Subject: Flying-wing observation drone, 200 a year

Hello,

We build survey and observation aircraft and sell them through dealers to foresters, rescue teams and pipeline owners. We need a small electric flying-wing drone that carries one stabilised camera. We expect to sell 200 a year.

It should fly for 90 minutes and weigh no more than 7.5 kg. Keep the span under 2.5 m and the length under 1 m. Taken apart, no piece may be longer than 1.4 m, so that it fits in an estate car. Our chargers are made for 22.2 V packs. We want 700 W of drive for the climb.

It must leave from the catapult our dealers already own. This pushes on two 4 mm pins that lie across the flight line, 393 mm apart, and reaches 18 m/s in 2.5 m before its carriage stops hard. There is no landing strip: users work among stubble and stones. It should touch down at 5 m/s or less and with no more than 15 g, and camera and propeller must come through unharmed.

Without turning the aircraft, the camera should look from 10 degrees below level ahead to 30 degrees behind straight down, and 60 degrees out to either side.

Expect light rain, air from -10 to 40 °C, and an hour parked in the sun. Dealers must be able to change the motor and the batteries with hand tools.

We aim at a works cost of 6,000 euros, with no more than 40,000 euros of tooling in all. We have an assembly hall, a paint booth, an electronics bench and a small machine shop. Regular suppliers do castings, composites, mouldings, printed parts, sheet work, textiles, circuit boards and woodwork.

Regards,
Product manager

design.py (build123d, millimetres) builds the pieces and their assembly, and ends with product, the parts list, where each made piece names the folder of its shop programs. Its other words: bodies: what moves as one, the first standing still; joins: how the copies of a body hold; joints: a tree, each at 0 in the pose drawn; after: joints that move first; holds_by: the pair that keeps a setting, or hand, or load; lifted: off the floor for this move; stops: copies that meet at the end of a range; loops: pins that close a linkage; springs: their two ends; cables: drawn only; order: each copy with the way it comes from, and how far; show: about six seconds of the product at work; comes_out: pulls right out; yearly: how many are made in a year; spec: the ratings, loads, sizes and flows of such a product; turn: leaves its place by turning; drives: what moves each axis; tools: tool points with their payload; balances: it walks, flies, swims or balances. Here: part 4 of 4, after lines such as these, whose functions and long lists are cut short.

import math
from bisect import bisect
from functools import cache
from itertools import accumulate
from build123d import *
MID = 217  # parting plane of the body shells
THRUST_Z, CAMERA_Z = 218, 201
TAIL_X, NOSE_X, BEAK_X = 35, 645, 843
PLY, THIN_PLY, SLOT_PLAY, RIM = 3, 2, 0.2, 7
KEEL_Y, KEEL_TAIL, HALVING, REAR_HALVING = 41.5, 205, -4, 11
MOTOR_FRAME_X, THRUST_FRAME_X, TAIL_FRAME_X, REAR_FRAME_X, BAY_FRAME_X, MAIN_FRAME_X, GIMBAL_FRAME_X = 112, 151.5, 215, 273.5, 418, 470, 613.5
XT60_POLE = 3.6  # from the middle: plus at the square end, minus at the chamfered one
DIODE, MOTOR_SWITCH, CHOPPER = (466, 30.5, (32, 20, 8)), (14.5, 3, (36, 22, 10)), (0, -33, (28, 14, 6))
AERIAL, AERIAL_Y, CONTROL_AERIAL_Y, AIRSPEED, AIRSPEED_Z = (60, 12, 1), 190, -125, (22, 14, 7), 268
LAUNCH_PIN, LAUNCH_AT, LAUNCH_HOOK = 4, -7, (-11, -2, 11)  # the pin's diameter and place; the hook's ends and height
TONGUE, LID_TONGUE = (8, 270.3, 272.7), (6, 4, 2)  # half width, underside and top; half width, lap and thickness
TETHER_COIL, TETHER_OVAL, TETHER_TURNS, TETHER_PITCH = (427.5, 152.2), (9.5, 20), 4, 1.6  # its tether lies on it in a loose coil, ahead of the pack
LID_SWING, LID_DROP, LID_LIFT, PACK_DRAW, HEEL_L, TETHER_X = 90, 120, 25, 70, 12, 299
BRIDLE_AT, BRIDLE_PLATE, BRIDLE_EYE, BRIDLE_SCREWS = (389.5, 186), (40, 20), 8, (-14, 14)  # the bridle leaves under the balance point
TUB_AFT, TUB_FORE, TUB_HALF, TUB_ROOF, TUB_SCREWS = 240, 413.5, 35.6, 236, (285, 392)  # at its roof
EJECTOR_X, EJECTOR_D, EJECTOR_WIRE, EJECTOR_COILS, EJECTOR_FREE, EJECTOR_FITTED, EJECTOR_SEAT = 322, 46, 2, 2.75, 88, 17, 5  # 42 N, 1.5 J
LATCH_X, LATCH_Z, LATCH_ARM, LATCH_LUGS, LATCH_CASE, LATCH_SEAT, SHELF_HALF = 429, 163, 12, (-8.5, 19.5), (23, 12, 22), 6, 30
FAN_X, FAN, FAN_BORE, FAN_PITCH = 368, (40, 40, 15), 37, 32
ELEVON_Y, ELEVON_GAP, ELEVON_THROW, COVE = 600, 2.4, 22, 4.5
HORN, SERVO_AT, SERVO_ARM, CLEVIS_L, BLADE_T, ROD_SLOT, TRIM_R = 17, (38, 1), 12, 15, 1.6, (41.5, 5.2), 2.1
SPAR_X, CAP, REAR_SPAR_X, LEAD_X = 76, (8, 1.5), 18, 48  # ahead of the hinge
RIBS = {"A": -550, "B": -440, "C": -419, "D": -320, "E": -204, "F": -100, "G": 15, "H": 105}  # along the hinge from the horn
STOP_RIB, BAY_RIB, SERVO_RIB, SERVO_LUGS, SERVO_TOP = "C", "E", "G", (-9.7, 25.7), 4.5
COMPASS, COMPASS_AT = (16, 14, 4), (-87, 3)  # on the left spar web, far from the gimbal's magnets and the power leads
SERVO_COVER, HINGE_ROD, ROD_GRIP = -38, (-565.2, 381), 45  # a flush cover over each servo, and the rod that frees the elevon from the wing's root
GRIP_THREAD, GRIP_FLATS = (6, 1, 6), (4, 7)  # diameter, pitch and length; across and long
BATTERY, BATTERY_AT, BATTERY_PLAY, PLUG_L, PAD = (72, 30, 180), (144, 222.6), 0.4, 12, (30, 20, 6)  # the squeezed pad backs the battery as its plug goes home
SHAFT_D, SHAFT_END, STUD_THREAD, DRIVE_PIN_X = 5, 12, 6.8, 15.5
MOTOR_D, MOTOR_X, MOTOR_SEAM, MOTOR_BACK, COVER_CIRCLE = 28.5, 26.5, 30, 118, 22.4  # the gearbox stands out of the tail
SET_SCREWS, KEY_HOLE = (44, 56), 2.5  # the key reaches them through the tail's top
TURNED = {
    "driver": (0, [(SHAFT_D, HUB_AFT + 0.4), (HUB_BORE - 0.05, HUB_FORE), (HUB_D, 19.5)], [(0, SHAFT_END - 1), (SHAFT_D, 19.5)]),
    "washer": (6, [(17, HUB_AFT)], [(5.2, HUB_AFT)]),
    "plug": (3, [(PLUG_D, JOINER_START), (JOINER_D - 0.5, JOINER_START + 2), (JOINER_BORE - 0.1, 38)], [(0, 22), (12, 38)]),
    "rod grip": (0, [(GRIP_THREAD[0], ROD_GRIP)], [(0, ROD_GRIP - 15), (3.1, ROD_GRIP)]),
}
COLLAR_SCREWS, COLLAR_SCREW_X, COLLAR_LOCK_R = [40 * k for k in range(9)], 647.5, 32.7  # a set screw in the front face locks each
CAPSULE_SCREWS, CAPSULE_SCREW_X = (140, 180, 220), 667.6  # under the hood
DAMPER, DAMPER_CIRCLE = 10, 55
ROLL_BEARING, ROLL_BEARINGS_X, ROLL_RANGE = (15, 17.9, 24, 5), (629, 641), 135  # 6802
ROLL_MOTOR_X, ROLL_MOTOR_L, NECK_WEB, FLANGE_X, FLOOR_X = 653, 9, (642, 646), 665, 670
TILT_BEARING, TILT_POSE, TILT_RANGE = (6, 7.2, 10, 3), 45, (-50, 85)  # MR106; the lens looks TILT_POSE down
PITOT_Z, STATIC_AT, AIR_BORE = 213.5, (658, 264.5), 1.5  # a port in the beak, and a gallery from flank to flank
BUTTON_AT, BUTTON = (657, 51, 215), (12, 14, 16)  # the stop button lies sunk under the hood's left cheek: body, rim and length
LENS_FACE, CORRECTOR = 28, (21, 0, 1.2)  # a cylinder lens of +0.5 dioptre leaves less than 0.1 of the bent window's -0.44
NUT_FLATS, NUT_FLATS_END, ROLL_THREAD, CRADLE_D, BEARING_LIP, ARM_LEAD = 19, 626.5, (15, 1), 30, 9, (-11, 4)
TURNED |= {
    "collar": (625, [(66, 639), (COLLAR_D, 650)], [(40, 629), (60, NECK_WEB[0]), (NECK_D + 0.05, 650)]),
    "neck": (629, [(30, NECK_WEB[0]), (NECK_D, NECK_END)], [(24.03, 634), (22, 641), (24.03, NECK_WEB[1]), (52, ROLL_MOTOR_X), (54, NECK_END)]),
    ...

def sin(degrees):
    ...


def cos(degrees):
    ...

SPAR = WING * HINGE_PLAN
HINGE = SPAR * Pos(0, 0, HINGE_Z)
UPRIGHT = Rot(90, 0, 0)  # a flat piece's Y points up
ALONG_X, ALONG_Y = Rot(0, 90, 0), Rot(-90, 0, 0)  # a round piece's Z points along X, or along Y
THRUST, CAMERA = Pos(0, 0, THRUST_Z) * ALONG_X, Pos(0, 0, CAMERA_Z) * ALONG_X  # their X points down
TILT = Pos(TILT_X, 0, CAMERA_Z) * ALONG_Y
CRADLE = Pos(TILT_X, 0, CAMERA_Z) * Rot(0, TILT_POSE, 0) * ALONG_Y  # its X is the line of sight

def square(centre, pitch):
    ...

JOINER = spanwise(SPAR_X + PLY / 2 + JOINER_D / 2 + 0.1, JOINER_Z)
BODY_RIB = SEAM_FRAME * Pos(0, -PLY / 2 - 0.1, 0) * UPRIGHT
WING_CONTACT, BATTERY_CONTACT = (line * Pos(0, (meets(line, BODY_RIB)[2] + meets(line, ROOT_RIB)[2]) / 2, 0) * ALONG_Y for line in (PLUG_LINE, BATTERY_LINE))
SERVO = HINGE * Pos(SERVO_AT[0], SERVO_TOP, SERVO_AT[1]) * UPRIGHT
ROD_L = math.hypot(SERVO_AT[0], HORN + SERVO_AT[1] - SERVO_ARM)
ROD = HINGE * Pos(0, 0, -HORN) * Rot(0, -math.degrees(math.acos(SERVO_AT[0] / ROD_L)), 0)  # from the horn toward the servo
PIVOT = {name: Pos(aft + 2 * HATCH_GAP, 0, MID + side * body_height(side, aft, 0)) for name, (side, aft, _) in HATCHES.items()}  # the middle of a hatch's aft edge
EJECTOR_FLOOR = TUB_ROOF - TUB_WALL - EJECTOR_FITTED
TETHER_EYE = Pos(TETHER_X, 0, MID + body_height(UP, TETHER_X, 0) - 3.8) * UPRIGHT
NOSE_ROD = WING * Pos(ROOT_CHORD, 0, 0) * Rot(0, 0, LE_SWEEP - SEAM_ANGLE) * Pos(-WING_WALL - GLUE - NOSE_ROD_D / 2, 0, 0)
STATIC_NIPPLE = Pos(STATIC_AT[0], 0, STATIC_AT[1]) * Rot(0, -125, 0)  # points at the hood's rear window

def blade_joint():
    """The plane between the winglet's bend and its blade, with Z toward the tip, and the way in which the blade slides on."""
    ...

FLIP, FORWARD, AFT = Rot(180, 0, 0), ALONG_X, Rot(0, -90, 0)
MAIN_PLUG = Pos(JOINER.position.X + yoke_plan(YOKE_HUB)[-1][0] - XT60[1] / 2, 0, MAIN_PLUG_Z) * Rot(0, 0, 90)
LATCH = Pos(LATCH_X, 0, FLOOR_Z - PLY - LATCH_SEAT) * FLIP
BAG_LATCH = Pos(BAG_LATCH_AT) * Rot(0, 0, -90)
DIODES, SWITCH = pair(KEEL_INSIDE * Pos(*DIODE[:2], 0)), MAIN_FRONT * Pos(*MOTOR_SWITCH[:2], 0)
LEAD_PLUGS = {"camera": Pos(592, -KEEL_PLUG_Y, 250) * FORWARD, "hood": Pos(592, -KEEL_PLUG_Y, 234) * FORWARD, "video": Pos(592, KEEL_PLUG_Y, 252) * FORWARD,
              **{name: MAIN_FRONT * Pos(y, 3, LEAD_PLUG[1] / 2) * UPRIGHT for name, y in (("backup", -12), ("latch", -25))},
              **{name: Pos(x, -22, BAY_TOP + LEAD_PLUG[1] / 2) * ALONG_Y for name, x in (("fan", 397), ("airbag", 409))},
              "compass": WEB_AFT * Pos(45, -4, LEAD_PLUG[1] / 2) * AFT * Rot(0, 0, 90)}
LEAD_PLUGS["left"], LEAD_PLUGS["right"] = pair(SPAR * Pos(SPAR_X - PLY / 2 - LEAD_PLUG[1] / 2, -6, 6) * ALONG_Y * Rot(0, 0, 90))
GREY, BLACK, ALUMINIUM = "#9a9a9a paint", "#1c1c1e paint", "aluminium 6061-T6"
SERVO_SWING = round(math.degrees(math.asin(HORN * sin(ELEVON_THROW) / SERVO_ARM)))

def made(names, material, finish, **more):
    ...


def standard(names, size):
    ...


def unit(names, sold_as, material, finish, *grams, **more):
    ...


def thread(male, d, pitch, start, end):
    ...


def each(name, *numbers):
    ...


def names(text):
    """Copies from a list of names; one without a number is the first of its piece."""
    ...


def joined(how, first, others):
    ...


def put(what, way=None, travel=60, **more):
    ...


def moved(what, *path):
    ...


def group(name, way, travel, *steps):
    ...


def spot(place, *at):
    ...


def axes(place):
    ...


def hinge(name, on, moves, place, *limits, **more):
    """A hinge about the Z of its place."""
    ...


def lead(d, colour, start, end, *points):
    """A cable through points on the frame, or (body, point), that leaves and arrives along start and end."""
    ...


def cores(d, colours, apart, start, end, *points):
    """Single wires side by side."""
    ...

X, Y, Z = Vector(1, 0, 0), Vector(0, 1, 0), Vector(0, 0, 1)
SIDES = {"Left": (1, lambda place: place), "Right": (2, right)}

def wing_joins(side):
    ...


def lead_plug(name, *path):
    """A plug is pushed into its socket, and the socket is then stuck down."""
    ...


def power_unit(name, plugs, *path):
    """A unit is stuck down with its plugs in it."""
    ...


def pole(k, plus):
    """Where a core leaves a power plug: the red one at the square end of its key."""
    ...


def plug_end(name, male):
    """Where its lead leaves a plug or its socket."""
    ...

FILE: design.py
def wing_steps(side):
    n, on = SIDES[side]
    ahead, _, up = axes(on(HINGE))
    out, tube, blade, rod = (axes(on(place))[2] for place in (HINGE * ALONG_Y, JOINER * ALONG_Y, Location(Plane((0, 0, 0), z_dir=blade_joint()[1])), ROD * FORWARD))
    first, second = 2 * n - 1, 2 * n
    block_bush, elevon_bush, tip_bush = each("Hinge bush", 3 * n - 2, 3 * n - 1, 3 * n)
    compass = [moved("Compass", -ahead * 3, up * 40), *lead_plug("compass", -ahead * 3, up * 40)] if side == "Left" else []
    return group(
        f"{side} wing", tube, 260, put(f"Spar web-{n}"), put([f"Rib {name}-{n}" for name in RIBS if name != SERVO_RIB], up),
        *group(f"{side} servo rib", up, 60, put(f"Rib {SERVO_RIB}-{n}"), put(each("Servo nut", first, second), out), put(f"Elevon servo-{n}, Servo arm-{n}", -out),
               put(each("Servo screw", first, second), -out)),
        put(f"Spar cap-{first}", up), put(f"Spar cap-{second}", -up), put(f"Wing nose tube-{n}", axes(on(NOSE_ROD))[0]), *lead_plug(side.lower(), -ahead * 3, up * 40), *compass,
        *group(f"{side} joiner", -tube, 200, put(f"Joiner-{n}"), put(f"Joiner plug-{n}", -tube)), moved(f"Battery pad-{n}", -out * 4, up * 60),
        *group(f"{side} sleeve", -tube, 200, put(f"Battery sleeve-{n}"), put(f"Clamp insert-{n}", -tube)), put(f"Grip nut-{n}", -out),
        put(f"Root rib-{n}", -tube, 240), put(f"Incidence pin-{n}, Wing plug-{n}", -tube, 80), put(f"Rear spar-{n}", -ahead), put(f"Elevon guide-{n}", -ahead),
        put(f"{side} lower skin", -up),
        {"group": f"{side} elevon", "steps": [put(f"{side} elevon"), put(f"Hinge pin-{n}, Horn bush-{n}", out), put(elevon_bush, -out)]},
        moved([f"@{side} elevon"], -ahead * 3.5, out * 2, -X * 80), *group(f"{side} hinge block", up, 60, put(f"{side} hinge block"), put(block_bush, out)),
        *group(f"{side} hinge rod", -out, 430, put(f"Hinge rod-{n}"), put(f"Rod grip-{n}", -out)),
        *group(f"{side} pushrod", -up, 40, put(f"Pushrod-{n}"), put(f"Clevis nut-{first}", -rod), put(f"Clevis-{first}", -rod), put(f"Clevis nut-{second}", rod), put(f"Clevis-{second}", rod)),
        moved(f"Clevis pin-{first}", -out * 8, -up * 30), moved(f"Clevis pin-{second}", -out * 8, up * 50),
        *group(f"{side} winglet", out, 60, put(f"{side} winglet bend"), put(tip_bush, -out)),
        put(f"{side} winglet blade", blade), put(f"{side} upper skin", up), put(f"{side} servo cover", up), put(f"{side} fairing", -up),
        put(f"Battery-{n}", -tube, 220), put(f"Battery clamp-{n}", -tube), put(f"Clamp screw-{n}", -tube))


def wing_joints(side):
    name, on = side.lower(), SIDES[side][1]
    return [hinge(f"{name} servo", "frame", f"{name} servo arm", on(SERVO), -SERVO_SWING, SERVO_SWING),
            hinge(f"{name} clevis", f"{name} servo arm", f"{name} pushrod", on(ROD * Pos(ROD_L, 0, 0) * UPRIGHT)),
            hinge(f"{name} elevon", "frame", f"{name} elevon", on(HINGE * UPRIGHT), -ELEVON_THROW - 2, ELEVON_THROW + 2)]


def wing_bodies(side):
    n, name = SIDES[side][0], side.lower()
    return {f"{name} servo arm": [f"Servo arm-{n}"], f"{name} pushrod": [f"Pushrod-{n}", *each("Clevis", 2 * n - 1, 2 * n), *(copy for piece in ("Clevis nut", "Clevis pin") for copy in each(piece, 2 * n - 1, 2 * n))],
            f"{name} elevon": [f"{side} elevon-1", f"Hinge pin-{n}", f"Horn bush-{n}", f"Hinge bush-{3 * n - 1}"]}


FRAMES = ("Motor frame, Thrust frame, Tail frame, Rear frame, Main frame, Gimbal frame, Nose frame, Keel web-1, Keel web-2, Body rib-1, Body rib-2, "
          "Launch shoe-1, Launch shoe-2, Body nose tube-1, Body nose tube-2")
GEARMOTOR = "brushless inrunner motor 28.5 x 92 with planetary gearbox 3.7:1, fan, thermistor and an index sensor on the output, 22.2 V 700 W, 14000 rpm at its 5 mm shaft"
WING_SERVO = "thin wing servo 30 x 30 x 10, 7.4 V 0.6 N m, metal gears"
PHASES, SERVO_LEAD, BUS = ("red", "yellow", "blue"), ("brown", "red", "orange"), ("red", "black", "white", "yellow")
SPAN = [axes(on(JOINER * ALONG_Y))[2] for _, on in SIDES.values()]
MOTOR_LEAD = [(225, -9, 219), (215, -9, 232), (192, -9, 238), (169, -9, 229), (166, -7, 203), (184, -1, 185), (204, 6, 194), (204, 8, 215), (182, 7, 221), (156, 1, 217)]
TETHER = [(TETHER_COIL[0] - TETHER_OVAL[0] * sin(a), -TETHER_OVAL[1] * cos(a), TETHER_COIL[1] + TETHER_PITCH * (TETHER_TURNS - a / 360)) for a in range(0, 360 * TETHER_TURNS + 1, 45)]
ROLL_AXIS = CAMERA * Pos(0, 0, NECK_WEB[0])
HEAD_STEPS = [
    put("Neck"), put("Neck sleeve", X), put("Roll bearing outer-1, Roll bearing inner-1", -X), put("Roll spacer", X),
    put("Roll bearing outer-2, Roll bearing inner-2", X),
    put("Roll encoder head", X), put(each("Encoder screw", 1, 2), X), put("Roll stator", X), put("Gimbal controller", -X), put(each("Gimbal controller screw", 1, 2, 3), -X),
    *group(
        "roll", X, 60, put("Roll shaft"), put("Stop pin", -X), put("Video encoder", X), put("Capsule seal", X),
        *group(
            "tilt", X, 30, put("Cradle"), put("Tilt rotor", Y), put("Tilt magnet, Tilt stop pin", -Y),
            put("Camera", axes(CRADLE)[0]), put("Corrector lens", axes(CRADLE)[0]), put("Camera screw", axes(CRADLE)[1]),
            *group("motor arm", Y, 30, put("Motor arm"), put("Arm sleeve", Y), put("Tilt bearing outer-1, Tilt bearing inner-1", -Y), put("Tilt stator", -Y)),
            *group("sensor arm", -Y, 30, put("Sensor arm"), put("Tilt bearing outer-2, Tilt bearing inner-2", Y), put("Sensor board", -Y), put(each("Sensor screw", 1, 2), -Y))),
        put(each("Arm screw", 1, 2, 3, 4), -X), put("Roll rotor", -X), put("Roll encoder ring", -X)),
    put("Roll nut", -X),
    *group("collar", -X, 40, put("Collar"), put(each("Damper", 1, 2, 3, 4), -X)),
    *(put(f"Collar screw-{k}", axes(CAMERA * Rot(0, 0, a))[0], 15) for k, a in enumerate(COLLAR_SCREWS, 1)),
    put(each("Collar set screw", *range(1, len(COLLAR_SCREWS) + 1)), X, 8),
]

product = {
    "name": "Flying-wing observation drone",
    "yearly": 200,
    "pieces": {
        **made("Lower shell, Upper shell, Left lower skin, Left upper skin, Right lower skin, Right upper skin", "PC-ABS", GREY),
        **made("Hood, Avionics hatch, Airbag hatch, Parachute hatch, Left elevon, Right elevon, Left hinge block, Right hinge block, Left fairing, Right fairing", "PA12", GREY),
        **made("Left winglet bend, Right winglet bend, Left winglet blade, Right winglet blade, Left servo cover, Right servo cover", "PA12", GREY),
        **made("Parachute tub, Ejector plate, Battery sleeve, Socket holder", "PA12", "white plastic"),
        **made("Ejector spring", "stainless steel 304", "stainless steel"),
        **made("Rear spar", "PC-ABS", "grey plastic"),  # it grows with the skins
        **made("Capsule", "PA12", BLACK),
        **made("Window", "PC", "clear"),
        **made("Nose frame", "plywood", GREY),
        **made("Motor frame, Thrust frame, Tail frame, Rear frame, Bay frame, Main frame, Gimbal frame, Keel web, Body rib", "plywood", "plywood"),
        **made("Avionics tray, Tub tray, Latch shelf, Airbag shelf, Deck", "plywood", "plywood"),
        **made("Root rib, Rib A, Rib B, Rib C, Rib D, Rib E, Rib F, Rib G, Rib H, Spar web, Elevon guide", "plywood", "plywood"),
        **made("Battery clamp, Propeller washer, Roll spacer", ALUMINIUM, "aluminium"),
        **made("Pitot port", ALUMINIUM, GREY),
        **made("Rod grip", ALUMINIUM, "aluminium", threads=[thread(True, *GRIP_THREAD[:2], (0, 0, ROD_GRIP), (0, 0, ROD_GRIP - GRIP_THREAD[2]))]),
        **made("Collar, Spar yoke, Joiner plug, Launch shoe, Bridle plate", ALUMINIUM, "anodised aluminium"),
        **made("Neck", ALUMINIUM, BLACK),
        **made("Motor arm, Sensor arm, Cradle, Motor mount", ALUMINIUM, "black anodised aluminium"),
        **made("Roll shaft", ALUMINIUM, "black anodised aluminium", threads=[thread(True, *ROLL_THREAD, (0, 0, TURNED["roll shaft"][0]), (0, 0, ROLL_BEARINGS_X[0] + 1))]),
        **made("Roll nut", ALUMINIUM, "aluminium", threads=[thread(False, *ROLL_THREAD, (0, 0, TURNED["roll nut"][0]), (0, 0, ROLL_BEARINGS_X[0]))]),
        **made("Propeller driver", "stainless steel 303", "stainless steel", threads=[thread(True, SHAFT_D, 0.8, (0, 0, 0), (0, 0, STUD_THREAD))]),
        **made("Power board, Sensor board", "FR4", "green plastic"),
        **standard("Wing lock screw", "ISO4762 M5x12"), **standard("Hood screw, Clamp screw", "ISO4762 M3x8"), **standard("Autopilot screw", "ISO4762 M3x16"),
        **standard("Encoder screw", "ISO4762 M2x5"), **standard("Sensor screw", "ISO4762 M2x6"), **standard("Gimbal controller screw, Latch screw, Servo screw", "ISO4762 M2x8"),
        **standard("Damper screw, Tub screw, Controller screw, Mount screw, Fan screw", "ISO7380 M3x8"),
        **standard("Bridle screw", "ISO10642 M3x10"), **standard("Motor screw", "ISO4026 M3x3"), **standard("Camera screw", "ISO4026 M3x4"),
        **standard("Arm screw", "ISO10642 M2x10"), **standard("Capsule screw", "ISO10642 M2x6"), **standard("Hatch screw", "ISO10642 M4x45"),
        **standard("Window screw", "TAPPING 2.2x6.5"), **standard("Board screw", "ISO4762 M3x40"),
        **standard("Propeller nut", "ISO4035 M5"), **standard("Grip nut", "ISO4035 M6"), **standard("Autopilot nut", "ISO10511 M3"),
        **standard("Board nut, Tub nut, Controller nut, Bridle nut", "ISO4032 M3"), **standard("Latch nut, Servo nut, Clevis nut", "ISO4032 M2"),
        **standard("Hood insert, Clamp insert", "INSERT M3x4"), **standard("Pushrod", "ROD M2x20"), **standard("Capsule seal", "ORING 59x1.5"),
        **standard("Incidence pin", "ISO2338 6x70"), **standard("Hinge pin", "ISO2338 3x16"), **standard("Drive pin", "ISO2338 2x16"),
        **standard("Stop pin, Tilt stop pin", "ISO2338 2x6"), **standard("Clevis pin", "ISO2338 1.5x4"),
        **standard("Roll bearing outer, Roll bearing inner", "BEARING 6802"),
        **unit("Tilt bearing outer, Tilt bearing inner", "ball bearing MR106 6 x 10 x 3", "bearing steel 100Cr6", "steel", 0.6, 0.3),
        **unit("Hinge bush", "self-lubricating polyamide bush 3 x 4.5 x 5", "PA6", "grey plastic", 0.05), **unit("Horn bush", "brass horn bush 1.5 x 2.5 x 1.6", "brass", "brass", 0.04),
        **unit("Tilt magnet", "diametrically magnetised encoder magnet 4 x 2", "steel", "chrome", 0.2),
        **unit("Corrector lens", "coated cylinder lens 21, +0.5 dioptre", "glass", "clear", 1),
        **unit("Wing nose tube, Body nose tube", "extruded ABS tube 8 x 1", "ABS", "white plastic", 17, 3.1),
        **unit("Collar screw", "countersunk socket screw M1.6 x 8", "stainless steel 304", "stainless steel", 0.13, threads=[thread(True, 1.6, 0.35, (0, 0, -1), (0, 0, -8))]),
        **unit("Collar set screw", "socket set screw M1.6 x 2", "stainless steel 304", "stainless steel", 0.02, threads=[thread(True, 1.6, 0.35, (0, 0, 0), (0, 0, -2))]),
        **unit("Joiner", "carbon fibre tube 20 x 2, ground to slide", "carbon fibre", "black plastic", 69), **unit("Joiner socket", "carbon fibre tube 24 x 2", "carbon fibre", "black plastic", 44),
        **unit("Spar cap", "pultruded carbon fibre strip 8 x 1.5", "carbon fibre", "black plastic", 14), **unit("Hinge rod", "pultruded carbon fibre rod 3", "carbon fibre", "black plastic", 4.1),
        **unit("Propeller", "two-blade pusher propeller 195 with a pitch of 210, bore 10 with drive slot", "PA6-GF30", "#9a9a9a plastic", 17),
        **unit("Motor stator, Motor rotor", GEARMOTOR, "steel", "aluminium", 195, 15),
        **unit("Elevon servo, Servo arm", WING_SERVO, "aluminium", "black plastic", 24, 1),
        **unit("Latch servo, Latch arm", "micro servo 23 x 12 x 22, 7.4 V 0.35 N m, metal gears", "aluminium", "black plastic", 13, 1),
        **unit("Clevis", "steel clevis M2", "steel", "steel", 1, threads=[thread(False, 2, 0.4, (CLEVIS_L, 0, 0), (6.5, 0, 0))]),
        **unit("Roll stator, Roll rotor", "frameless gimbal motor 54 x 9, 12 V 0.1 N m", "steel", "copper", 62, 28),
        **unit("Tilt stator, Tilt rotor", "frameless gimbal motor 28 x 8, 12 V 0.03 N m", "steel", "copper", 15, 6),
        **unit("Roll encoder head, Roll encoder ring", "off-axis absolute magnetic ring encoder, 5 V", "FR4", "green plastic", 3, 4),
        **unit("Gimbal controller", "coated two-axis gimbal controller board, 12 V 3 A", "FR4", "green plastic", 9),
        **unit("Camera", "HD block camera with zoom lens and inertial sensor, 12 V 2 W", "aluminium", "black plastic", 45),
        **unit("Video encoder", "H.265 video encoder module, 12 V 1.5 W", "FR4", "green plastic", 5),
        **unit("Neck sleeve", "nylon cable bush 7 x 6 x 4", "PA6", "black plastic", 0.05), **unit("Arm sleeve", "nylon cable bush 4 x 3 x 4", "PA6", "black plastic", 0.03),
        **unit("Damper", "silicone vibration damper 10 x 10, M3 male and female", "silicone", "black rubber", 2,
               threads=[thread(False, 3, 0.5, (0, 0, 0), (0, 0, 5.5)), thread(True, 3, 0.5, (0, 0, DAMPER), (0, 0, DAMPER + 4))]),
        **unit("Battery", "hard-case lithium-polymer battery 6S 22.2 V 7 Ah with protection board, 40 A fuse, thermistor and XT60 plug", "ABS", "blue plastic", 925),
        **unit("Backup battery", "lithium-polymer backup battery 2S 7.4 V 0.8 Ah with charger, protection board and thermistor", "PVC", "blue plastic", 45),
        **unit("Battery pad", "self-adhesive foam pad 30 x 20 x 6, 65 kPa at 25%", "foam", "black rubber", 0.5),
        **unit("Power socket", "XT60 socket 60 A", "PA6", "yellow plastic", 4), **unit("Battery socket", "flanged XT60 socket 60 A", "PA6", "yellow plastic", 4),
        **unit("Main plug", "XT60 loop plug with a 40 A fuse", "PA6", "red plastic", 8), **unit("Motor plug", "keyed motor plug, three poles of 60 A and four for thermistor and index sensor", "PA6", "yellow plastic", 5),
        **unit("Power plug", "XT60 plug 60 A", "PA6", "yellow plastic", 3),
        **unit("Battery diode", "coated ideal-diode module 60 V 40 A with two XT60 sockets", "FR4", "green plastic", 12),
        **unit("Motor switch", "solid-state power switch 60 V 60 A with soft start and two XT60 sockets, off when its control loop is open", "FR4", "black plastic", 18),
        **unit("Brake chopper", "brake chopper 26.5 V with 2.8 ohm resistor, 15 W and 250 W for half a second", "aluminium", "green plastic", 7),
        **unit("Stop button", "latching push button 12 mm, IP67", "stainless steel 304", "stainless steel", 6),
        **unit("Lead socket", "keyed latching lead socket, eight poles of 3 A", "PA6", "black plastic", 0.5), **unit("Lead plug", "keyed latching lead plug, eight poles of 3 A", "PA6", "black plastic", 0.5),
        **unit("Wing socket", "keyed eight-pole wing socket 5 A", "PA6", "green plastic", 2), **unit("Wing plug", "keyed eight-pole wing plug 5 A", "PA6", "green plastic", 2),
        **unit("Motor controller", "brushless motor controller 6S 50 A with heat sink, shorting brake, propeller parking and a backup input for its logic", "aluminium", "black anodised aluminium", 48),
        **unit("Autopilot", "autopilot with two inertial units and barometer, 5 V 2 W", "aluminium", "black plastic", 28),
        **unit("Soft mount", "silicone mount 7 x 6", "silicone", "blue rubber", 0.3), **unit("Board spacer", "nylon spacer 6 x 3.2 x 4", "PA6", "white plastic", 0.1),
        **unit("Deck spacer", "nylon spacer 6 x 3.2 x 24", "PA6", "white plastic", 0.6),
        **unit("Video transmitter", "digital video transmitter 5.8 GHz with finned heat sink and fan, 12 V 6 W", "aluminium", "aluminium", 35),
        **unit("Telemetry radio", "telemetry radio 868 MHz, 5 V 3 W", "aluminium", "aluminium", 22),
        **unit("Control receiver", "control receiver 2.4 GHz, 5 V 0.5 W", "ABS", "black plastic", 8),
        **unit("Aerial", "self-adhesive flat dipole aerial", "FR4", "black plastic", 2),
        **unit("Satellite receiver", "GNSS receiver with patch aerial, 5 V 0.3 W", "ABS", "black plastic", 17),
        **unit("Compass", "three-axis compass module with CAN bus, 5 V 0.1 W", "ABS", "black plastic", 2),
        **unit("Airspeed sensor", "air-data module: differential pressure sensor, and barometer on its static port, 5 V", "ABS", "black plastic", 4),
        **unit("Parachute", "packed toroidal parachute 2.6 m2 for 7 kg, with bag, pilot chute, lines, quick link and two-legged bridle", "fabric", "orange fabric", 300),
        **unit("Airbag", "packed landing airbag 30 l for 7 kg, with inlet flap, two burst vents of 85 and a closed inner chamber", "fabric", "orange fabric", 50),
        **unit("Airbag fan", "axial fan 40 x 40 x 15 with M3 inserts, 7.4 V 5 W, 6 l/s", "PBT-GF30", "black plastic", 28,
               threads=[thread(False, 3, 0.5, (*p, 0), (*p, 8)) for p in square((0, 0), (FAN_PITCH, FAN_PITCH))]),
    },
    "bodies": {
        "frame": ["Lower shell-1"],
        "propeller": names("Motor rotor, Propeller driver, Drive pin, Propeller, Propeller washer, Propeller nut"),
        "capsule": [*names("Roll shaft, Roll spacer, Roll nut, Roll rotor, Roll encoder ring, Stop pin, Capsule seal, Video encoder, Motor arm, Arm sleeve, Sensor arm, Tilt stator, Sensor board"),
                    *names("Capsule, Window"), *each("Roll bearing inner", 1, 2), *each("Tilt bearing outer", 1, 2), *each("Arm screw", 1, 2, 3, 4), *each("Sensor screw", 1, 2),
                    *each("Capsule screw", 1, 2, 3), *each("Window screw", 1, 2)],
        "camera": names("Cradle, Tilt rotor, Tilt magnet, Tilt stop pin, Camera, Corrector lens, Camera screw, Tilt bearing inner-1, Tilt bearing inner-2"),
        **wing_bodies("Left"), **wing_bodies("Right"),
        "latch": ["Latch arm-1"],
        "hatch": ["Parachute hatch-1"],
        "parachute": names("Parachute, Ejector plate"),
        "airbag latch": ["Latch arm-2"],
        "airbag hatch": ["Airbag hatch-1"],
    },
    "joins": [
        # Machine screws go in with threadlocker, and the shells' seam is backed with glass tape where no tube or frame laps it; neither is drawn
        *joined("glue", "Lower shell", FRAMES + ", Upper shell"), *joined("glue", "Upper shell", FRAMES + ", Bay frame"),
        *(join for n in (1, 2) for join in [
            *joined("glue", f"Keel web-{n}", f"Tail frame, Rear frame, Bay frame, Main frame, Gimbal frame, Nose frame, Tub tray, Spar yoke, Bridle plate-{n}"),
            *joined("glue", f"Body rib-{n}", f"Launch shoe-{n}, Main frame, Joiner socket-{n}, Wing socket-{n}, Socket holder-{n}"), *joined("glue", "Rear frame", f"Launch shoe-{n}"),
            *joined("glue", "Main frame", f"Aerial-{n}"), *joined("glue", "Spar yoke", f"Joiner socket-{n}"), *joined("glue", "Neck", f"Roll bearing outer-{n}")]),
        *joined("glue", "Main frame", "Latch shelf, Avionics tray, Spar yoke"), *joined("glue", "Rear frame", "Tub tray, Aerial-3"), *joined("glue", "Bay frame", "Tub tray, Latch shelf"),
        *joined("glue", "Gimbal frame", "Avionics tray"), *joined("glue", "Spar yoke", "Power socket"), *joined("glue", "Latch shelf", "Latch nut-1, Latch nut-2"),
        *joined("glue", "Airbag shelf", "Bay frame, Keel web-1, Latch nut-3, Latch nut-4"), *joined("glue", "Parachute tub", "Ejector spring"), *joined("glue", "Parachute", "Ejector plate"),
        *joined("glue", "Tub tray", "Tub nut-1, Tub nut-2"), *joined("glue", "Avionics tray", each("Board nut", 1, 2, 3, 4)),
        *joined("glue", "Tail frame", each("Controller nut", 1, 2)), *joined("glue", "Hood", "Pitot port, Stop button"),
        # these units stand on hook-and-loop pads or foam tape and pull off
        *joined("glue", "Deck", "Telemetry radio, Control receiver"), *joined("glue", "Main frame", "Motor switch"), *joined("glue", "Tail frame", "Brake chopper"),
        *joined("glue", "Keel web-1", "Video transmitter, Battery diode-1"), *joined("glue", "Keel web-2", "Backup battery, Battery diode-2"), *joined("glue", "Spar web-1", "Compass"),
        *joined("glue", "Nose frame", "Airspeed sensor"), *joined("glue", "Hood", "Satellite receiver"), *joined("glue", "Roll shaft", "Video encoder"),
        *([face, f"Lead socket-{k}", "glue"] for k, face in enumerate(names("Keel web-2, Keel web-2, Keel web-1, Main frame, Main frame, Tub tray, Tub tray, Spar web-1, Spar web-1, Spar web-2"), 1)),
        *joined("press", "Hood", each("Hood insert", 1, 2, 3, 4)),  # set with heat
        # plugs are held by their sprung contacts and pulled by hand
        *joined("press", "Power socket", "Main plug"), *joined("press", "Motor stator", "Motor plug"), *([f"Lead socket-{k + 1}", f"Lead plug-{k + 1}", "press"] for k in range(len(LEAD_PLUGS))),
        *joined("press", "Battery diode-1", each("Power plug", 1, 2)), *joined("press", "Battery diode-2", each("Power plug", 3, 4)), *joined("press", "Motor switch", each("Power plug", 5, 6)),
        *joined("press", "Propeller driver", "Drive pin"), *joined("press", "Cradle", "Tilt stop pin"), *joined("glue", "Camera", "Corrector lens"),
        *joined("glue", "Neck", "Roll stator, Neck sleeve"), *joined("glue", "Roll shaft", "Roll rotor, Roll encoder ring"), *joined("press", "Roll shaft", "Stop pin"),
        *joined("glue", "Motor arm", "Tilt stator, Tilt bearing outer-1, Arm sleeve"), *joined("glue", "Sensor arm", "Tilt bearing outer-2"),
        *joined("glue", "Cradle", "Tilt rotor, Tilt magnet"), *joined("glue", "Capsule", "Window"),  # the capsule keeps rain out, and breathes through the roll shaft
        *wing_joins("Left"), *wing_joins("Right"),
    ],
    "joints": [
        hinge("propeller", "frame", "propeller", THRUST * Pos(0, 0, SET_SCREWS[0])),
        hinge("roll", "frame", "capsule", ROLL_AXIS, -ROLL_RANGE, ROLL_RANGE),
        hinge("tilt", "capsule", "camera", TILT, *TILT_RANGE),
        *wing_joints("Left"), *wing_joints("Right"),
        hinge("latch", "frame", "latch", LATCH, 0, 90),
        {"name": "hatch", "type": "turn-slide", "on": "frame", "moves": "hatch", "at": spot(PIVOT["parachute"]), "axis": list(-Z), "about": list(Y),
         "range": {"turn": [0, LID_SWING], "slide": [0, LID_DROP]}, "after": {"latch": 90, "hatch.turn": LID_SWING}, "comes_out": True, "lifted": True},
        {"name": "parachute", "type": "slide", "on": "frame", "moves": "parachute", "at": [EJECTOR_X, 0, EJECTOR_FLOOR], "axis": list(-Z), "range": [0, PACK_DRAW],
         "after": {"latch": 90, "hatch.turn": LID_SWING, "hatch.slide": LID_DROP}, "holds_by": names("Parachute, Parachute hatch"), "comes_out": True, "lifted": True},
        hinge("airbag latch", "frame", "airbag latch", BAG_LATCH, 0, 90),
        {"name": "airbag hatch", "type": "turn-slide", "on": "frame", "moves": "airbag hatch", "at": spot(PIVOT["airbag"]), "axis": list(Z), "about": list(-Y),
         "range": {"turn": [0, LID_SWING], "slide": [0, LID_LIFT]}, "after": {"airbag latch": 90, "airbag hatch.turn": LID_SWING},
         "holds_by": "load", "comes_out": True},  # unlatched, it is pushed off by the air in the bag
    ],
    "springs": [{"copy": "Ejector spring-1", "from": ["frame", [EJECTOR_X, 0, EJECTOR_FLOOR + EJECTOR_FITTED]], "to": ["parachute", [EJECTOR_X, 0, EJECTOR_FLOOR]]}],
    "loops": [{"between": [f"{side.lower()} pushrod", f"{side.lower()} elevon"], "at": spot(on(ROD)), "axis": list(axes(on(ROD))[1])} for side, (_, on) in SIDES.items()],
    "stops": [*({"joint": "roll", "at": end, "between": names("Stop pin, Neck")} for end in (-ROLL_RANGE, ROLL_RANGE)),
              *({"joint": "tilt", "at": end, "between": names("Tilt stop pin, Sensor arm")} for end in TILT_RANGE)],
    "drives": [
        {"joint": "propeller", "by": names("Motor stator, Motor rotor"), "rated": 0.4, "peak": 0.55, "speed": 84000},
        {"joint": "roll", "by": names("Roll stator, Roll rotor"), "rated": 0.1, "peak": 0.2, "speed": 120},
        {"joint": "tilt", "by": names("Tilt stator, Tilt rotor"), "rated": 0.03, "peak": 0.05, "speed": 120},
        *({"joint": f"{side.lower()} servo", "by": [f"Elevon servo-{n}", f"Servo arm-{n}"], "rated": 0.3, "peak": 0.6, "speed": 400} for side, (n, _) in SIDES.items()),
        *({"joint": joint, "by": [f"Latch servo-{n}", f"Latch arm-{n}"], "rated": 0.18, "peak": 0.35, "speed": 400} for n, joint in ((1, "latch"), (2, "airbag latch"))),
    ],
    "tools": [{"on": "Camera-1", "at": spot(CRADLE, LENS_FACE, 0, 0), "payload_kg": 0}],  # the camera is the whole payload
    "balances": True,  # it flies; it leaves from a catapult's cradle, and lands on its back, on the airbag
    # Supply rails
    #   22.2 V, 40 A at most: each battery through an ideal diode, so that neither charges the other; main plug with the 40 A fuse (pulled out, it cuts both off),
    #     shunt on the power board, motor switch, motor controller. The three converters below hang on a fuse of 5 A.
    #   The diodes take no current back, so the brake chopper beside the motor controller burns what the propeller returns (37 J at most) above 26.5 V,
    #     and a suppressor on the power board holds the converters under their 36 V.
    #   The stop button, under the hood and in reach with the aircraft either way up, opens the motor switch and so cuts the propeller drive; it is set last and pressed first.
    #   12 V, 2.5 A, power board: gimbal controller with both gimbal motors, camera, video encoder, video transmitter.
    #   7.4 V, 3 A, power board: the four servos, the airbag's fan and the motor controller's logic, by way of the autopilot's servo rail;
    #     the backup battery, unplugged after each flight, feeds this rail and the autopilot if it fails; a diode at the board's outlet keeps it off the 22.2 V rail.
    #   5 V, 2 A, power board: autopilot, radios, satellite receiver, compass, airspeed sensor.
    # Drivers and inputs
    #   Propeller motor: three phases from the motor controller, which takes its command from the autopilot and holds the can under 90 C (full power for a minute, then 400 W).
    #     Before the parachute leaves it brakes by shorting the phases, on the backup battery too, and parks the blades level by the gearbox's index sensor.
    #   Elevon and latch servos, and the fan: driver in each; supply and pulse from the autopilot, across the wing plugs to the elevons.
    #   Compass: four poles of the left wing's plug.
    #   Roll and tilt motors: three phases each from the gimbal controller, which also feeds (5 V, 3.3 V) and reads the roll encoder and the sensor board.
    #   Camera: micro coax through the trunnion to the video encoder, then Ethernet through the roll shaft to the video transmitter;
    #     its inertial sensor has a lead of its own to the gimbal controller.
    #   Satellite receiver, air-data module and stop button: one plug for the hood. Video, telemetry and control each have their own band and aerial.
    "cables": [
        *(lead(3.5, colour, -SPAN[n - 1], -X, spot(on(BATTERY_CONTACT), -XT60_POLE if colour == "red" else XT60_POLE, 0, -PLUG_L),  # each battery to its diode,
               *((x + 1.5 * up, (3 - 2 * n) * y, z + up * apart) for x, y, z, apart in ((461, 170, 218, 2), (458, 112, 214, 2), (470, 82, 214, 2), (494, 70, 226, 2.5), (509, 52, 243, 3.6))),
               pole(2 * n - 1, colour == "red")) for n, on in SIDES.values() for colour, up in (("red", 2 * n - 3), ("black", 3 - 2 * n))),
        lead(3.5, "red", -X, Z, pole(2, True), (425.5, 29, 234), (425, 24, 220), (428.5, 14, 208.5), (432, 3.6, 219), spot(MAIN_PLUG, XT60_POLE, 0, -PLUG_L)),  # and on to the main plug
        lead(3.5, "red", -X, Z, pole(4, True), (424, -28, 241), (423, -21, 221), (423.5, -9, 206.5), (429.5, 2.5, 215), spot(MAIN_PLUG, XT60_POLE, 0, -PLUG_L)),
        *(lead(3.5, "black", -X, X, pole(2 * n, False), bend, (424.5, (3 - 2 * n) * 32, 210), *way, (492, -19.6, 186)) for n, bend, way in (
            (1, (424.5, 35, 240), [(434, 22, 197), (447, 8, 192), (455, -12, 184), (470, -19, 184)]), (2, (425.5, -35, 233), [(436, -28, 194), (456, -25, 189), (470, -22, 188)]))),  # their return
        lead(3.5, "red", -Z, X, spot(MAIN_PLUG, -XT60_POLE, 0, -PLUG_L), (432, -5, 212), (438, -10, 200), (455, -12.4, 192), (470, -12.4, 188), (492, -12.4, 186)),  # main plug to the board
        *(lead(3.5, colour, -X, Z, (486, y, 186), pole(5, colour == "red")) for colour, y in (("red", 2.4), ("black", 9.6))),  # board to the motor switch
        lead(3.5, "red", -Z, -Y, pole(6, True), (468, 20, 187), (454, 23, 189), (443, 34, 191), (438, 47, 192), (422, 62, 198), (385, 64, 206), (310, 66, 214), (273.5, 66, 216),
             (246, 58, 217), (230, 42, 215), (223, 24, 212)),  # and on to the motor controller
        lead(3.5, "black", -Z, -Y, pole(6, False), (468, 27, 187), (456, 30, 186), (448, 38, 186), (443, 49, 187), (424, 66, 194), (385, 66, 201), (310, 67, 209), (273.5, 66, 211),
             (246, 58, 212), (231, 42, 210), (223, 24, 205)),
        *cores(1.6, ("red", "black"), X * 1.7, Y, -Y, (220, 14, 186), (223, 24, 188), (225, 30, 194), (223, 24, 198)),  # brake chopper
        # the motor's leads lie in a coil, long enough to draw it out of the tail and unplug it
        *cores(3, PHASES, Y * 3.2, Z, -X, *MOTOR_LEAD, (MOTOR_BACK + PLUG_L, 0, THRUST_Z)),

        lead(1.6, "white", Z, -X, *((x, y - 5.8, z) for x, y, z in MOTOR_LEAD), (MOTOR_BACK + PLUG_L, -2, THRUST_Z - 5)),  # thermistor and index sensor
        lead(4, "grey", (0, 1, 2), -Y, (518, 27, 189), (518, 34.5, 204), (518, 31, 219), (518, 16, 225), (518, -1.5, 224)),  # rails and signals to the autopilot, eight cores
        *cores(1.6, ("red", "black"), Y * 1.7, -X, -Z, (516, -30, 234), (498, -24, 236), (482, -14, 240), plug_end("backup", False)),  # backup battery
        *cores(1.6, ("red", "black"), Y * 1.7, -Z, X, plug_end("backup", True), (481, -12, 205), (488, -13, 213), (494, -13, 221), (502, -13, 222)),
        *cores(0.8, BUS, Y * 0.85, X, -Z, (542, -13, 224), (552, -13, 225), (557, -13, 219.6)),  # telemetry
        *cores(1, SERVO_LEAD, X * 1.1, Y, -Z, (530, -1.5, 223), (530, 10, 223), (530, 16, 216.6)),  # control receiver
        *cores(1, SERVO_LEAD, Z * 1.1, -X, -Y, (502, -5, 226), (494, 8, 227), (494, 30, 228), (491, 50, 230), (470, 72, 233), (432, 78, 240), (400, 78, 235), (310, 68, 225), (273.5, 64, 222),
               (246, 56, 222), (229, 42, 220), (223, 24, 217)),  # motor command, and the backup for its brake
        *cores(1, SERVO_LEAD, Y * 1.1, -X, -Z, (502, -20, 226), (492, -22, 229), (480, -25, 235), plug_end("latch", False)),  # parachute's latch
        *cores(1, SERVO_LEAD, Y * 1.1, -Z, -Z, plug_end("latch", True), (474, -25, 202), (468, -24, 197), (448, -19, 201), (432, -15, 198), (427, -3, 189)),
        *(wire for name, y, z in (("fan", -2, 2), ("airbag", 2, -2)) for wire in cores(
            1, SERVO_LEAD, Z * 1.1, -X, Y, (502, y - 17, 227), (488, y - 19, 245), (450, y - 20, 247), (418, y - 24, 250 + z),
            *((plug_end(name, False)[0] + x, y, z) for x, y, z in ((3, -32, 250), (0, -36, 245))), plug_end(name, False))),  # airbag's fan and latch
        *cores(1, SERVO_LEAD, Z * 1.1, Y, -X, plug_end("fan", True), (395, -8, 244), (FAN_X + FAN[0] / 2, -6, 246)),
        *cores(1, SERVO_LEAD, X * 1.1, Y, Y, plug_end("airbag", True), (407.5, -9.5, 242.5), (404, -5.5, 243.5)),
        lead(2.5, "grey", Y, SPAN[0], (512, -1.5, 226), (509, 20, 233), (503, 45, 235), (492, 78, 234), (470, 93, 234), (446, 116, 243), (412, 146, 243), (381, 174, 230),
             spot(WING_CONTACT, 4, 0, -PLUG_L)),  # compass, four cores
        lead(2.5, "grey", axes(WING_CONTACT)[2], axes(WING_CONTACT)[2], spot(WING_CONTACT, 4, 0, PLUG_L),
             *(spot(SPAR, x, run, z) for x, run, z in ((LEAD_X + 4, -440, 2), (LEAD_X + 4, -100, 0), (LEAD_X + 17, -76, -5))), plug_end("compass", False)),
        lead(2.5, "grey", axes(WING_CONTACT)[2], -axes(WING_CONTACT)[2], plug_end("compass", True),
             *(spot(SPAR, x, run, z) for x, run, z in ((64, -28, -5), (55, -38, -6), (58, -54, -5), (70, -68, 2), (72.5, COMPASS_AT[0] + COMPASS[0] / 2, COMPASS_AT[1])))),
        *(wire for (n, on), start in zip(SIDES.values(), ([(508, -1.5, 226), (505, 20, 231)], [(508, -24.5, 226)])) for wire in cores(
            1, SERVO_LEAD, Z, Y * (3 - 2 * n), SPAN[n - 1], *start,
            *((x, (3 - 2 * n) * y, z) for x, y, z in ((500, 45, 231), (490, 76, 230), (470, 90, 231), (445, 112, 240), (410, 142, 241), (378, 172, 228))), spot(on(WING_CONTACT), 0, 0, -PLUG_L))),  # elevons
        *(wire for side, (_, on) in SIDES.items() for wire in cores(
            1, SERVO_LEAD, X * 1.1, axes(on(WING_CONTACT))[2], axes(on(WING_CONTACT))[2], spot(on(WING_CONTACT), 0, 0, PLUG_L),
            *(spot(on(SPAR * Pos(x, run, z))) for x, run, z in ((LEAD_X, -440, 2), (LEAD_X, -100, 2), (LEAD_X + 18, -40, 5))), plug_end(side.lower(), False))),
        *(wire for side, (_, on) in SIDES.items() for wire in cores(
            1, SERVO_LEAD, X * 1.1, axes(on(WING_CONTACT))[2], axes(on(WING_CONTACT))[2] - Z, plug_end(side.lower(), True),
            *(spot(on(SPAR * Pos(x, run, z))) for x, run, z in ((LEAD_X + 17, 6, 11), (LEAD_X + 9, 11, 13.4), (LEAD_X + 8, 18, 13.4), (LEAD_X + 8, 31, 7.4))))),
        *(lead(3, "black", X, X, plug_end(name, True), (612, y * 12, 243), (620.5, y * 9, 233), (620.5, y * 10, 221), (626.5, y * 13, 211.7), (637.4, y * 14, 212.5))
          for y, name in ((-1, "camera"), (1, "video"))),  # camera head: supply and command; video
        lead(3, "black", X, X, (542, -20, 226), (556, -20, 232), (572, -23.5, 245), plug_end("camera", False)), lead(3, "black", Z, X, (568, 34, 246), (574, 36, 251), plug_end("video", False)),
        *cores(1.6, ("red", "black"), X * 3, Z, Z, (537, 27, 189), (537, 34.5, 204), (537, 34, 220)),  # video transmitter
        *cores(1.2, PHASES, Z * 1.3, X, X, (637.4, -1.6, 181), (645, -1.6, 181), (653, -1.6, 180)),  # roll motor
        lead(1.2, "grey", X, Z, (637.4, 1.8, 180.4), (643, 1.8, 180.4), (646.8, 1.8, 184.4), (646.8, 1.8, 189)),  # roll encoder
        *(lead(d, colour, -X, end, (637.4, 17.5 * sin(a), CAMERA_Z + 17.5 * cos(a)), (624, 17 * sin(a), CAMERA_Z + 17 * cos(a)), (616.5, 9.5 * sin(a), CAMERA_Z + 9.5 * cos(a)),
               (624, 2.2 * sin(a), CAMERA_Z + 2.2 * cos(a)), *(("capsule", p) for p in [(668, 2.2 * sin(a), CAMERA_Z + 2.2 * cos(a)), *way])) for d, colour, a, end, way in (
            (2, "black", 0, -X, [(678, 0, 203.5), (684, 0, 210), (676, 0, 217)]),  # video encoder
            *((0.8, colour, 145 - 25 * k, -Y, [(x, y, z + 0.9 * k) for x, y, z in ((680, 8, 199.5), (692, 22, 200), (700, 28.5, 200.5), (707, 30, 201), (711, 26, 201), (711, 22, 201))])
              for k, colour in enumerate(PHASES, -1)),  # tilt motor
            (1.2, "grey", 205, Z, [(680, -6, 199.5), (692, -16, 200), (702, -21, 194), (711, -19.5, 184), (718, -19.5, 183), (722, -19.5, 189)]))),  # tilt sensor
        *(lead(d, colour, way, axes(CRADLE)[0], *start, *(("capsule", (x, y, z + up)) for x, y, z in ((691, 22, 202), (698, 29, 202), (708, 31.5, 203), (717, 31, 202), (722, 25.5, 201))),
               *(("camera", spot(CRADLE, x, side, z)) for x, z in ((0, 15), (-4, 12.1), (-16, 12.2), (-25, 11), (-28, 5), (-22, 2)))) for d, colour, up, side, way, start in (
            (1.5, "black", 0.8, -0.8, X, [("capsule", (676, 10, 214)), ("capsule", (684, 13, 208))]),  # video
            (1.2, "white", -0.8, 0.8, -X, [(637.4, -17.5, 201), (624, -17, 201), (616.5, -9.5, 201), (624, -2.6, 201), ("capsule", (668, -2.6, 201)), ("capsule", (682, 8, 203))]))),  # inertial sensor
        *cores(0.8, BUS, Z * 0.85, -X, -X, (667, 6, 251), (643, 8, 251), (628, 5, 249), (613, -2, 249), (607, -26, 238), plug_end("hood", True)),  # satellite receiver
        *cores(0.8, ("red", "black"), Z * 0.85, Z, -X, (*BUTTON_AT[:2], BUTTON_AT[2] + BUTTON[2]), (657, 46, 240), (657, 34, 249), (655, 19, 251), (645, 13, 250), (628, 9, 247), (613, 0, 246),
               (608, -26, 236), plug_end("hood", True)),  # stop button
        *cores(0.8, BUS, Z * 0.85, -X, -X, plug_end("hood", False), (573, -24, 231), (542, -6, 226)),
        *cores(0.8, ("red", "black"), Z * 0.85, -X, -Z, plug_end("hood", False), (573, -23, 235), (520, 0, 238), (486, 13, 240), spot(SWITCH, 0, MOTOR_SWITCH[2][1] / 2, 5)),
        *cores(0.8, BUS, Y * 0.85, -X, X, (635, 0, 263), (629, 2, 258), (636, 2, 252), (667, 0, 253)),  # air-data module
        # the pitot and static hoses carry air, not current
        lead(4, "white", -X, X, (TURNED["pitot port"][0], 0, PITOT_Z), (800, 0, 225), (772, 0, 249), (735, -2, 259), (690, -7, 260), (664, -9, 257.8), (645, -9, 250), (629, -9, 248.5), (620, -8, 258),
             (628, -6, 268), (635, -6, 268)),
        lead(4, "white", axes(STATIC_NIPPLE)[2], X, spot(STATIC_NIPPLE, 0, 0, 10), (643, 2, 255), (630, 6, 253), (621, 7, 260), (628, 6, 268), (635, 6, 268)),
        lead(1.2, "black", -X, -X, (524, 34, 233), (512, 38, 235), (504, 60, 234), (492, 130, 226), (483, 178, 221), (472.5, AERIAL_Y, 220)),  # aerials: video, telemetry
        lead(1.2, "black", -Y, -X, (563, -25, 215), (553, -34, 222), (524, -36, 224), (508, -43, 222), (504, -60, 222), (492, -130, 223), (483, -178, 221), (472.5, -AERIAL_Y, 220)),
        lead(1.2, "black", -X, -X, (504, 19, 212), (495, 5, 213), (494, -25, 216), (492, -50, 218), (470, -76, 222), (440, -100, 241), (400, -110, 235), (310, CONTROL_AERIAL_Y, 221),
             (REAR_FRAME_X + PLY / 2 + AERIAL[2], CONTROL_AERIAL_Y, 219)),  # and control
        # each leg of the bridle is hitched round its plate, and each hatch is tied to its bag; the knots are not drawn
        *(lead(4, "white", Y * way, -Y * way, *((BRIDLE_AT[0], way * y, BRIDLE_AT[1] + z) for y, z in ((35.3, -13), (39.5, -13), (44, -7.5), (40, -2), (35, -1.5)))) for way in (1, -1)),
        lead(1.5, "white", -Y, -X, ("hatch", (LATCH_X + LATCH_ARM + 2.5, -7, LATCH_Z - 10.9)),
             ("hatch", (439.5, -17, 156)), *(("hatch", p) for p in TETHER), ("parachute", (TUB_FORE, *TETHER[-1][1:]))),
        lead(1.5, "white", Y, -Z, ("airbag hatch", spot(TETHER_EYE)), *((x, y, z) for x, y, z in ((296, 6.5, 259.5), (291, 5.5, 257.8), (288.8, 0, 257.8), (291, -5.5, 257.8), (297, -7, 259), (301, -5, 256)))),
    ],
    "order": [
        put("Lower shell"),
        *group(
            "frames", Z, 150, put("Tub tray"), put(each("Tub nut", 1, 2), Z),
            *group("bay frame", X, 60, put("Bay frame"),
                   *group("airbag latch", -X, 60, put("Airbag shelf"), put(each("Latch nut", 3, 4), -Z), put("Latch servo-2, Latch arm-2", Z), put(each("Latch screw", 3, 4), Z))),
            *group("latch", X, 60, put("Latch shelf"), put(each("Latch nut", 1, 2), Z), put("Latch servo, Latch arm", -Z), put(each("Latch screw", 1, 2), -Z)),
            *group("main frame", X, 60, put("Main frame"), put(each("Aerial", 1, 2), X)), put("Avionics tray", X), put(each("Board nut", 1, 2, 3, 4), -Z),
            *group("gimbal frame", X, 60, put("Gimbal frame"), *group("camera head", X, 60, *HEAD_STEPS), put(each("Damper screw", 1, 2, 3, 4), -X)),
            *group("keel", Z, 120, put("Spar yoke"), put("Power socket", -X), *(put(f"Keel web-{n}", SPAN[n - 1]) for n in (1, 2))),
            *(step for n, way in ((1, Y), (2, -Y)) for step in (
                moved(f"Bridle plate-{n}", -way * 5, -Z * 50), put(each("Bridle screw", 2 * n - 1, 2 * n), -way, 15), put(each("Bridle nut", 2 * n - 1, 2 * n), way, 15))),
            *group("tail frame", -Z, 90, put("Tail frame"), put(each("Controller nut", 1, 2), -X), put("Motor controller, Brake chopper", X), put(each("Controller screw", 1, 2), X)),
            *group("rear frame", Z, 90, put("Rear frame"), put("Aerial-3", X)),
            *(step for n, on in SIDES.values() for step in group(f"body rib {n}", Y * (3 - 2 * n), 250, put(f"Body rib-{n}"), put(f"Launch shoe-{n}", -axes(on(BODY_RIB))[0]))),
            *(put(f"Joiner socket-{n}, Wing socket-{n}", SPAN[n - 1], 230) for n in (1, 2)),
            *(step for n, on in SIDES.values() for step in group(f"battery socket {n}", SPAN[n - 1], 30, put(f"Socket holder-{n}"), put(f"Battery socket-{n}", axes(on(BATTERY_CONTACT))[0], 30))),
            *group("nose frame", X, 130, put("Nose frame"), put("Airspeed sensor", -X))),
        *group("mount", Z, 60, put("Motor mount"), put("Motor frame, Thrust frame", X), put(each("Mount screw", 1, 2, 3), X)),
        *group("motor", -X, 130, put("Motor stator, Motor rotor"), put("Motor plug", X)), put(each("Motor screw", 1, 2), Z), put(each("Body nose tube", 1, 2), Z),
        put("Capsule", X, 100), *(put(f"Capsule screw-{k}", axes(CAMERA * Rot(0, 0, a))[0], 15) for k, a in enumerate(CAPSULE_SCREWS, 1)),
        moved("Window", X * 1 - Z * 2, -Z * 60), put("Window screw-1", Y), put("Window screw-2", -Y),
        {"group": "hood", "steps": [put("Hood"), put(each("Hood insert", 1, 2, 3, 4), -X), put("Satellite receiver", -X, 70), put("Pitot port", X), put("Stop button", -Z)]},
        moved(["@hood"], X * 2, Z * 100), put(each("Hood screw", 1, 2, 3, 4), -X, 200),
        put("Upper shell", Z, 100),
        *group("airbag", Z, 60, put("Airbag"), put("Airbag fan", X)), put(each("Fan screw", 1, 2, 3, 4), -Z, 100), *lead_plug("fan", Z * 60), *lead_plug("airbag", Z * 8, -X * 5, Z * 50),
        *group("tub", -Z, 100, put("Parachute tub"), put("Ejector spring", -Z)), put(each("Tub screw", 1, 2), -Z, 100),
        *group("pack", -Z, 100, put("Parachute"), put("Ejector plate", Z)),
        put(each("Board spacer", 1, 2, 3, 4), Z, 120), put("Power board", Z, 120), put(each("Deck spacer", 1, 2, 3, 4), Z, 120),
        *group("deck", Z, 100, put("Deck"), put([*each("Soft mount", 1, 2, 3, 4), *names("Telemetry radio, Control receiver")], Z), put("Autopilot", Z),
               put(each("Autopilot screw", 1, 2, 3, 4), Z), put(each("Autopilot nut", 1, 2, 3, 4), -Z)),
        put(each("Board screw", 1, 2, 3, 4), Z, 120), moved("Video transmitter", -Y * 3, Z * 80), moved("Backup battery", Y * 1, Z * 80),
        *power_unit("Motor switch", (5, 6), X * 2, Z * 90), *power_unit("Battery diode-1", (1, 2), -Y * 3, Z * 60), *power_unit("Battery diode-2", (3, 4), Y * 3, Z * 60),
        *lead_plug("hood", Y * 3, Z * 70), *lead_plug("camera", Y * 3, Z * 60), *lead_plug("video", -Y * 3, Z * 60), *lead_plug("backup", X * 2, Z * 80), *lead_plug("latch", X * 2, Z * 80),
        *wing_steps("Left"), *wing_steps("Right"), put(each("Wing lock screw", 1, 2), Z, 80),
        put("Propeller driver", -X), put("Drive pin", Z), put("Propeller", -X), put("Propeller washer", -X), put("Propeller nut", -X),
        {**moved("Parachute hatch", -Z * LID_DROP), "turn": {"at": spot(PIVOT["parachute"]), "axis": list(Y), "angle": LID_SWING}},
        {**moved("Airbag hatch", Z * LID_LIFT), "turn": {"at": spot(PIVOT["airbag"]), "axis": list(-Y), "angle": LID_SWING}},
        put("Main plug", Z),
        {**moved("Avionics hatch", -X * 7, Z * 60), "turn": {"at": [GIMBAL_FRAME_X - PLY / 2, 0, TONGUE[2]], "axis": [0, 1, 0], "angle": 3}}, put("Hatch screw", Z),
    ],
    "show": [
        {"move": {"propeller": -1440, "left servo": SERVO_SWING, "right servo": -SERVO_SWING, "tilt": TILT_RANGE[0]}, "seconds": 1.2, "steady": True},
        {"move": {"propeller": -2880, "left servo": -SERVO_SWING, "right servo": -SERVO_SWING, "roll": 80, "tilt": 0}, "seconds": 1.2, "steady": True},
        {"move": {"propeller": -4320, "left servo": SERVO_SWING, "right servo": SERVO_SWING, "roll": -80, "tilt": 45}, "seconds": 1.4, "steady": True},
        {"move": {"propeller": -5400, "left servo": 0, "right servo": 0, "roll": -ROLL_RANGE, "tilt": 0}, "seconds": 1.2},  # for the landing the blades park level, and the window turns in under the hood
        {"move": {"latch": 90}, "seconds": 0.3},
        {"move": {"hatch.turn": LID_SWING}, "seconds": 0.4},
        {"move": {"hatch.slide": LID_DROP}, "seconds": 0.3},
        {"move": {"parachute": PACK_DRAW, "airbag latch": 90}, "seconds": 0.3},
        {"move": {"airbag hatch.turn": LID_SWING}, "seconds": 0.4},
    ],
    "spec": {"size": [BEAK_X, 2200, 282], "grams": 6500, "volts": 22.2, "watts": 700, "run_hours": 1.5,
             # thrust; the catapult, 18 m/s in 2.5 m; the canopy opening at 20 m/s; the landing on the airbag; the air on each elevon at 30 m/s; each wing's lift at 4 g
             "loads": [{"on": "Propeller-1", "newtons": 15, "way": [1, 0, 0]},
                       *({"on": f"Launch shoe-{n}", "newtons": 220, "way": [1, 0, 0], "at": spot(on(BODY_RIB), LAUNCH_AT + LAUNCH_PIN / 2, 0, 0)} for n, on in SIDES.values()),
                       *({"on": f"Bridle plate-{n}", "newtons": 450, "way": [-1, 0, -1]} for n in (1, 2)),
                       *({"on": f"Keel web-{n}", "newtons": 350, "way": [0, 0, -1], "at": [BRIDLE_AT[0], y, MID + 42]} for n, y in ((1, KEEL_Y), (2, -KEEL_Y))),
                       *({"joint": f"{side.lower()} elevon", "newton_metres": 0.15} for side in SIDES),
                       *({"on": f"Spar web-{n}", "newtons": 90, "way": [0, 0, 1], "at": spot(on(SPAR), SPAR_X, -230, 0)} for n, on in SIDES.values())]},
}
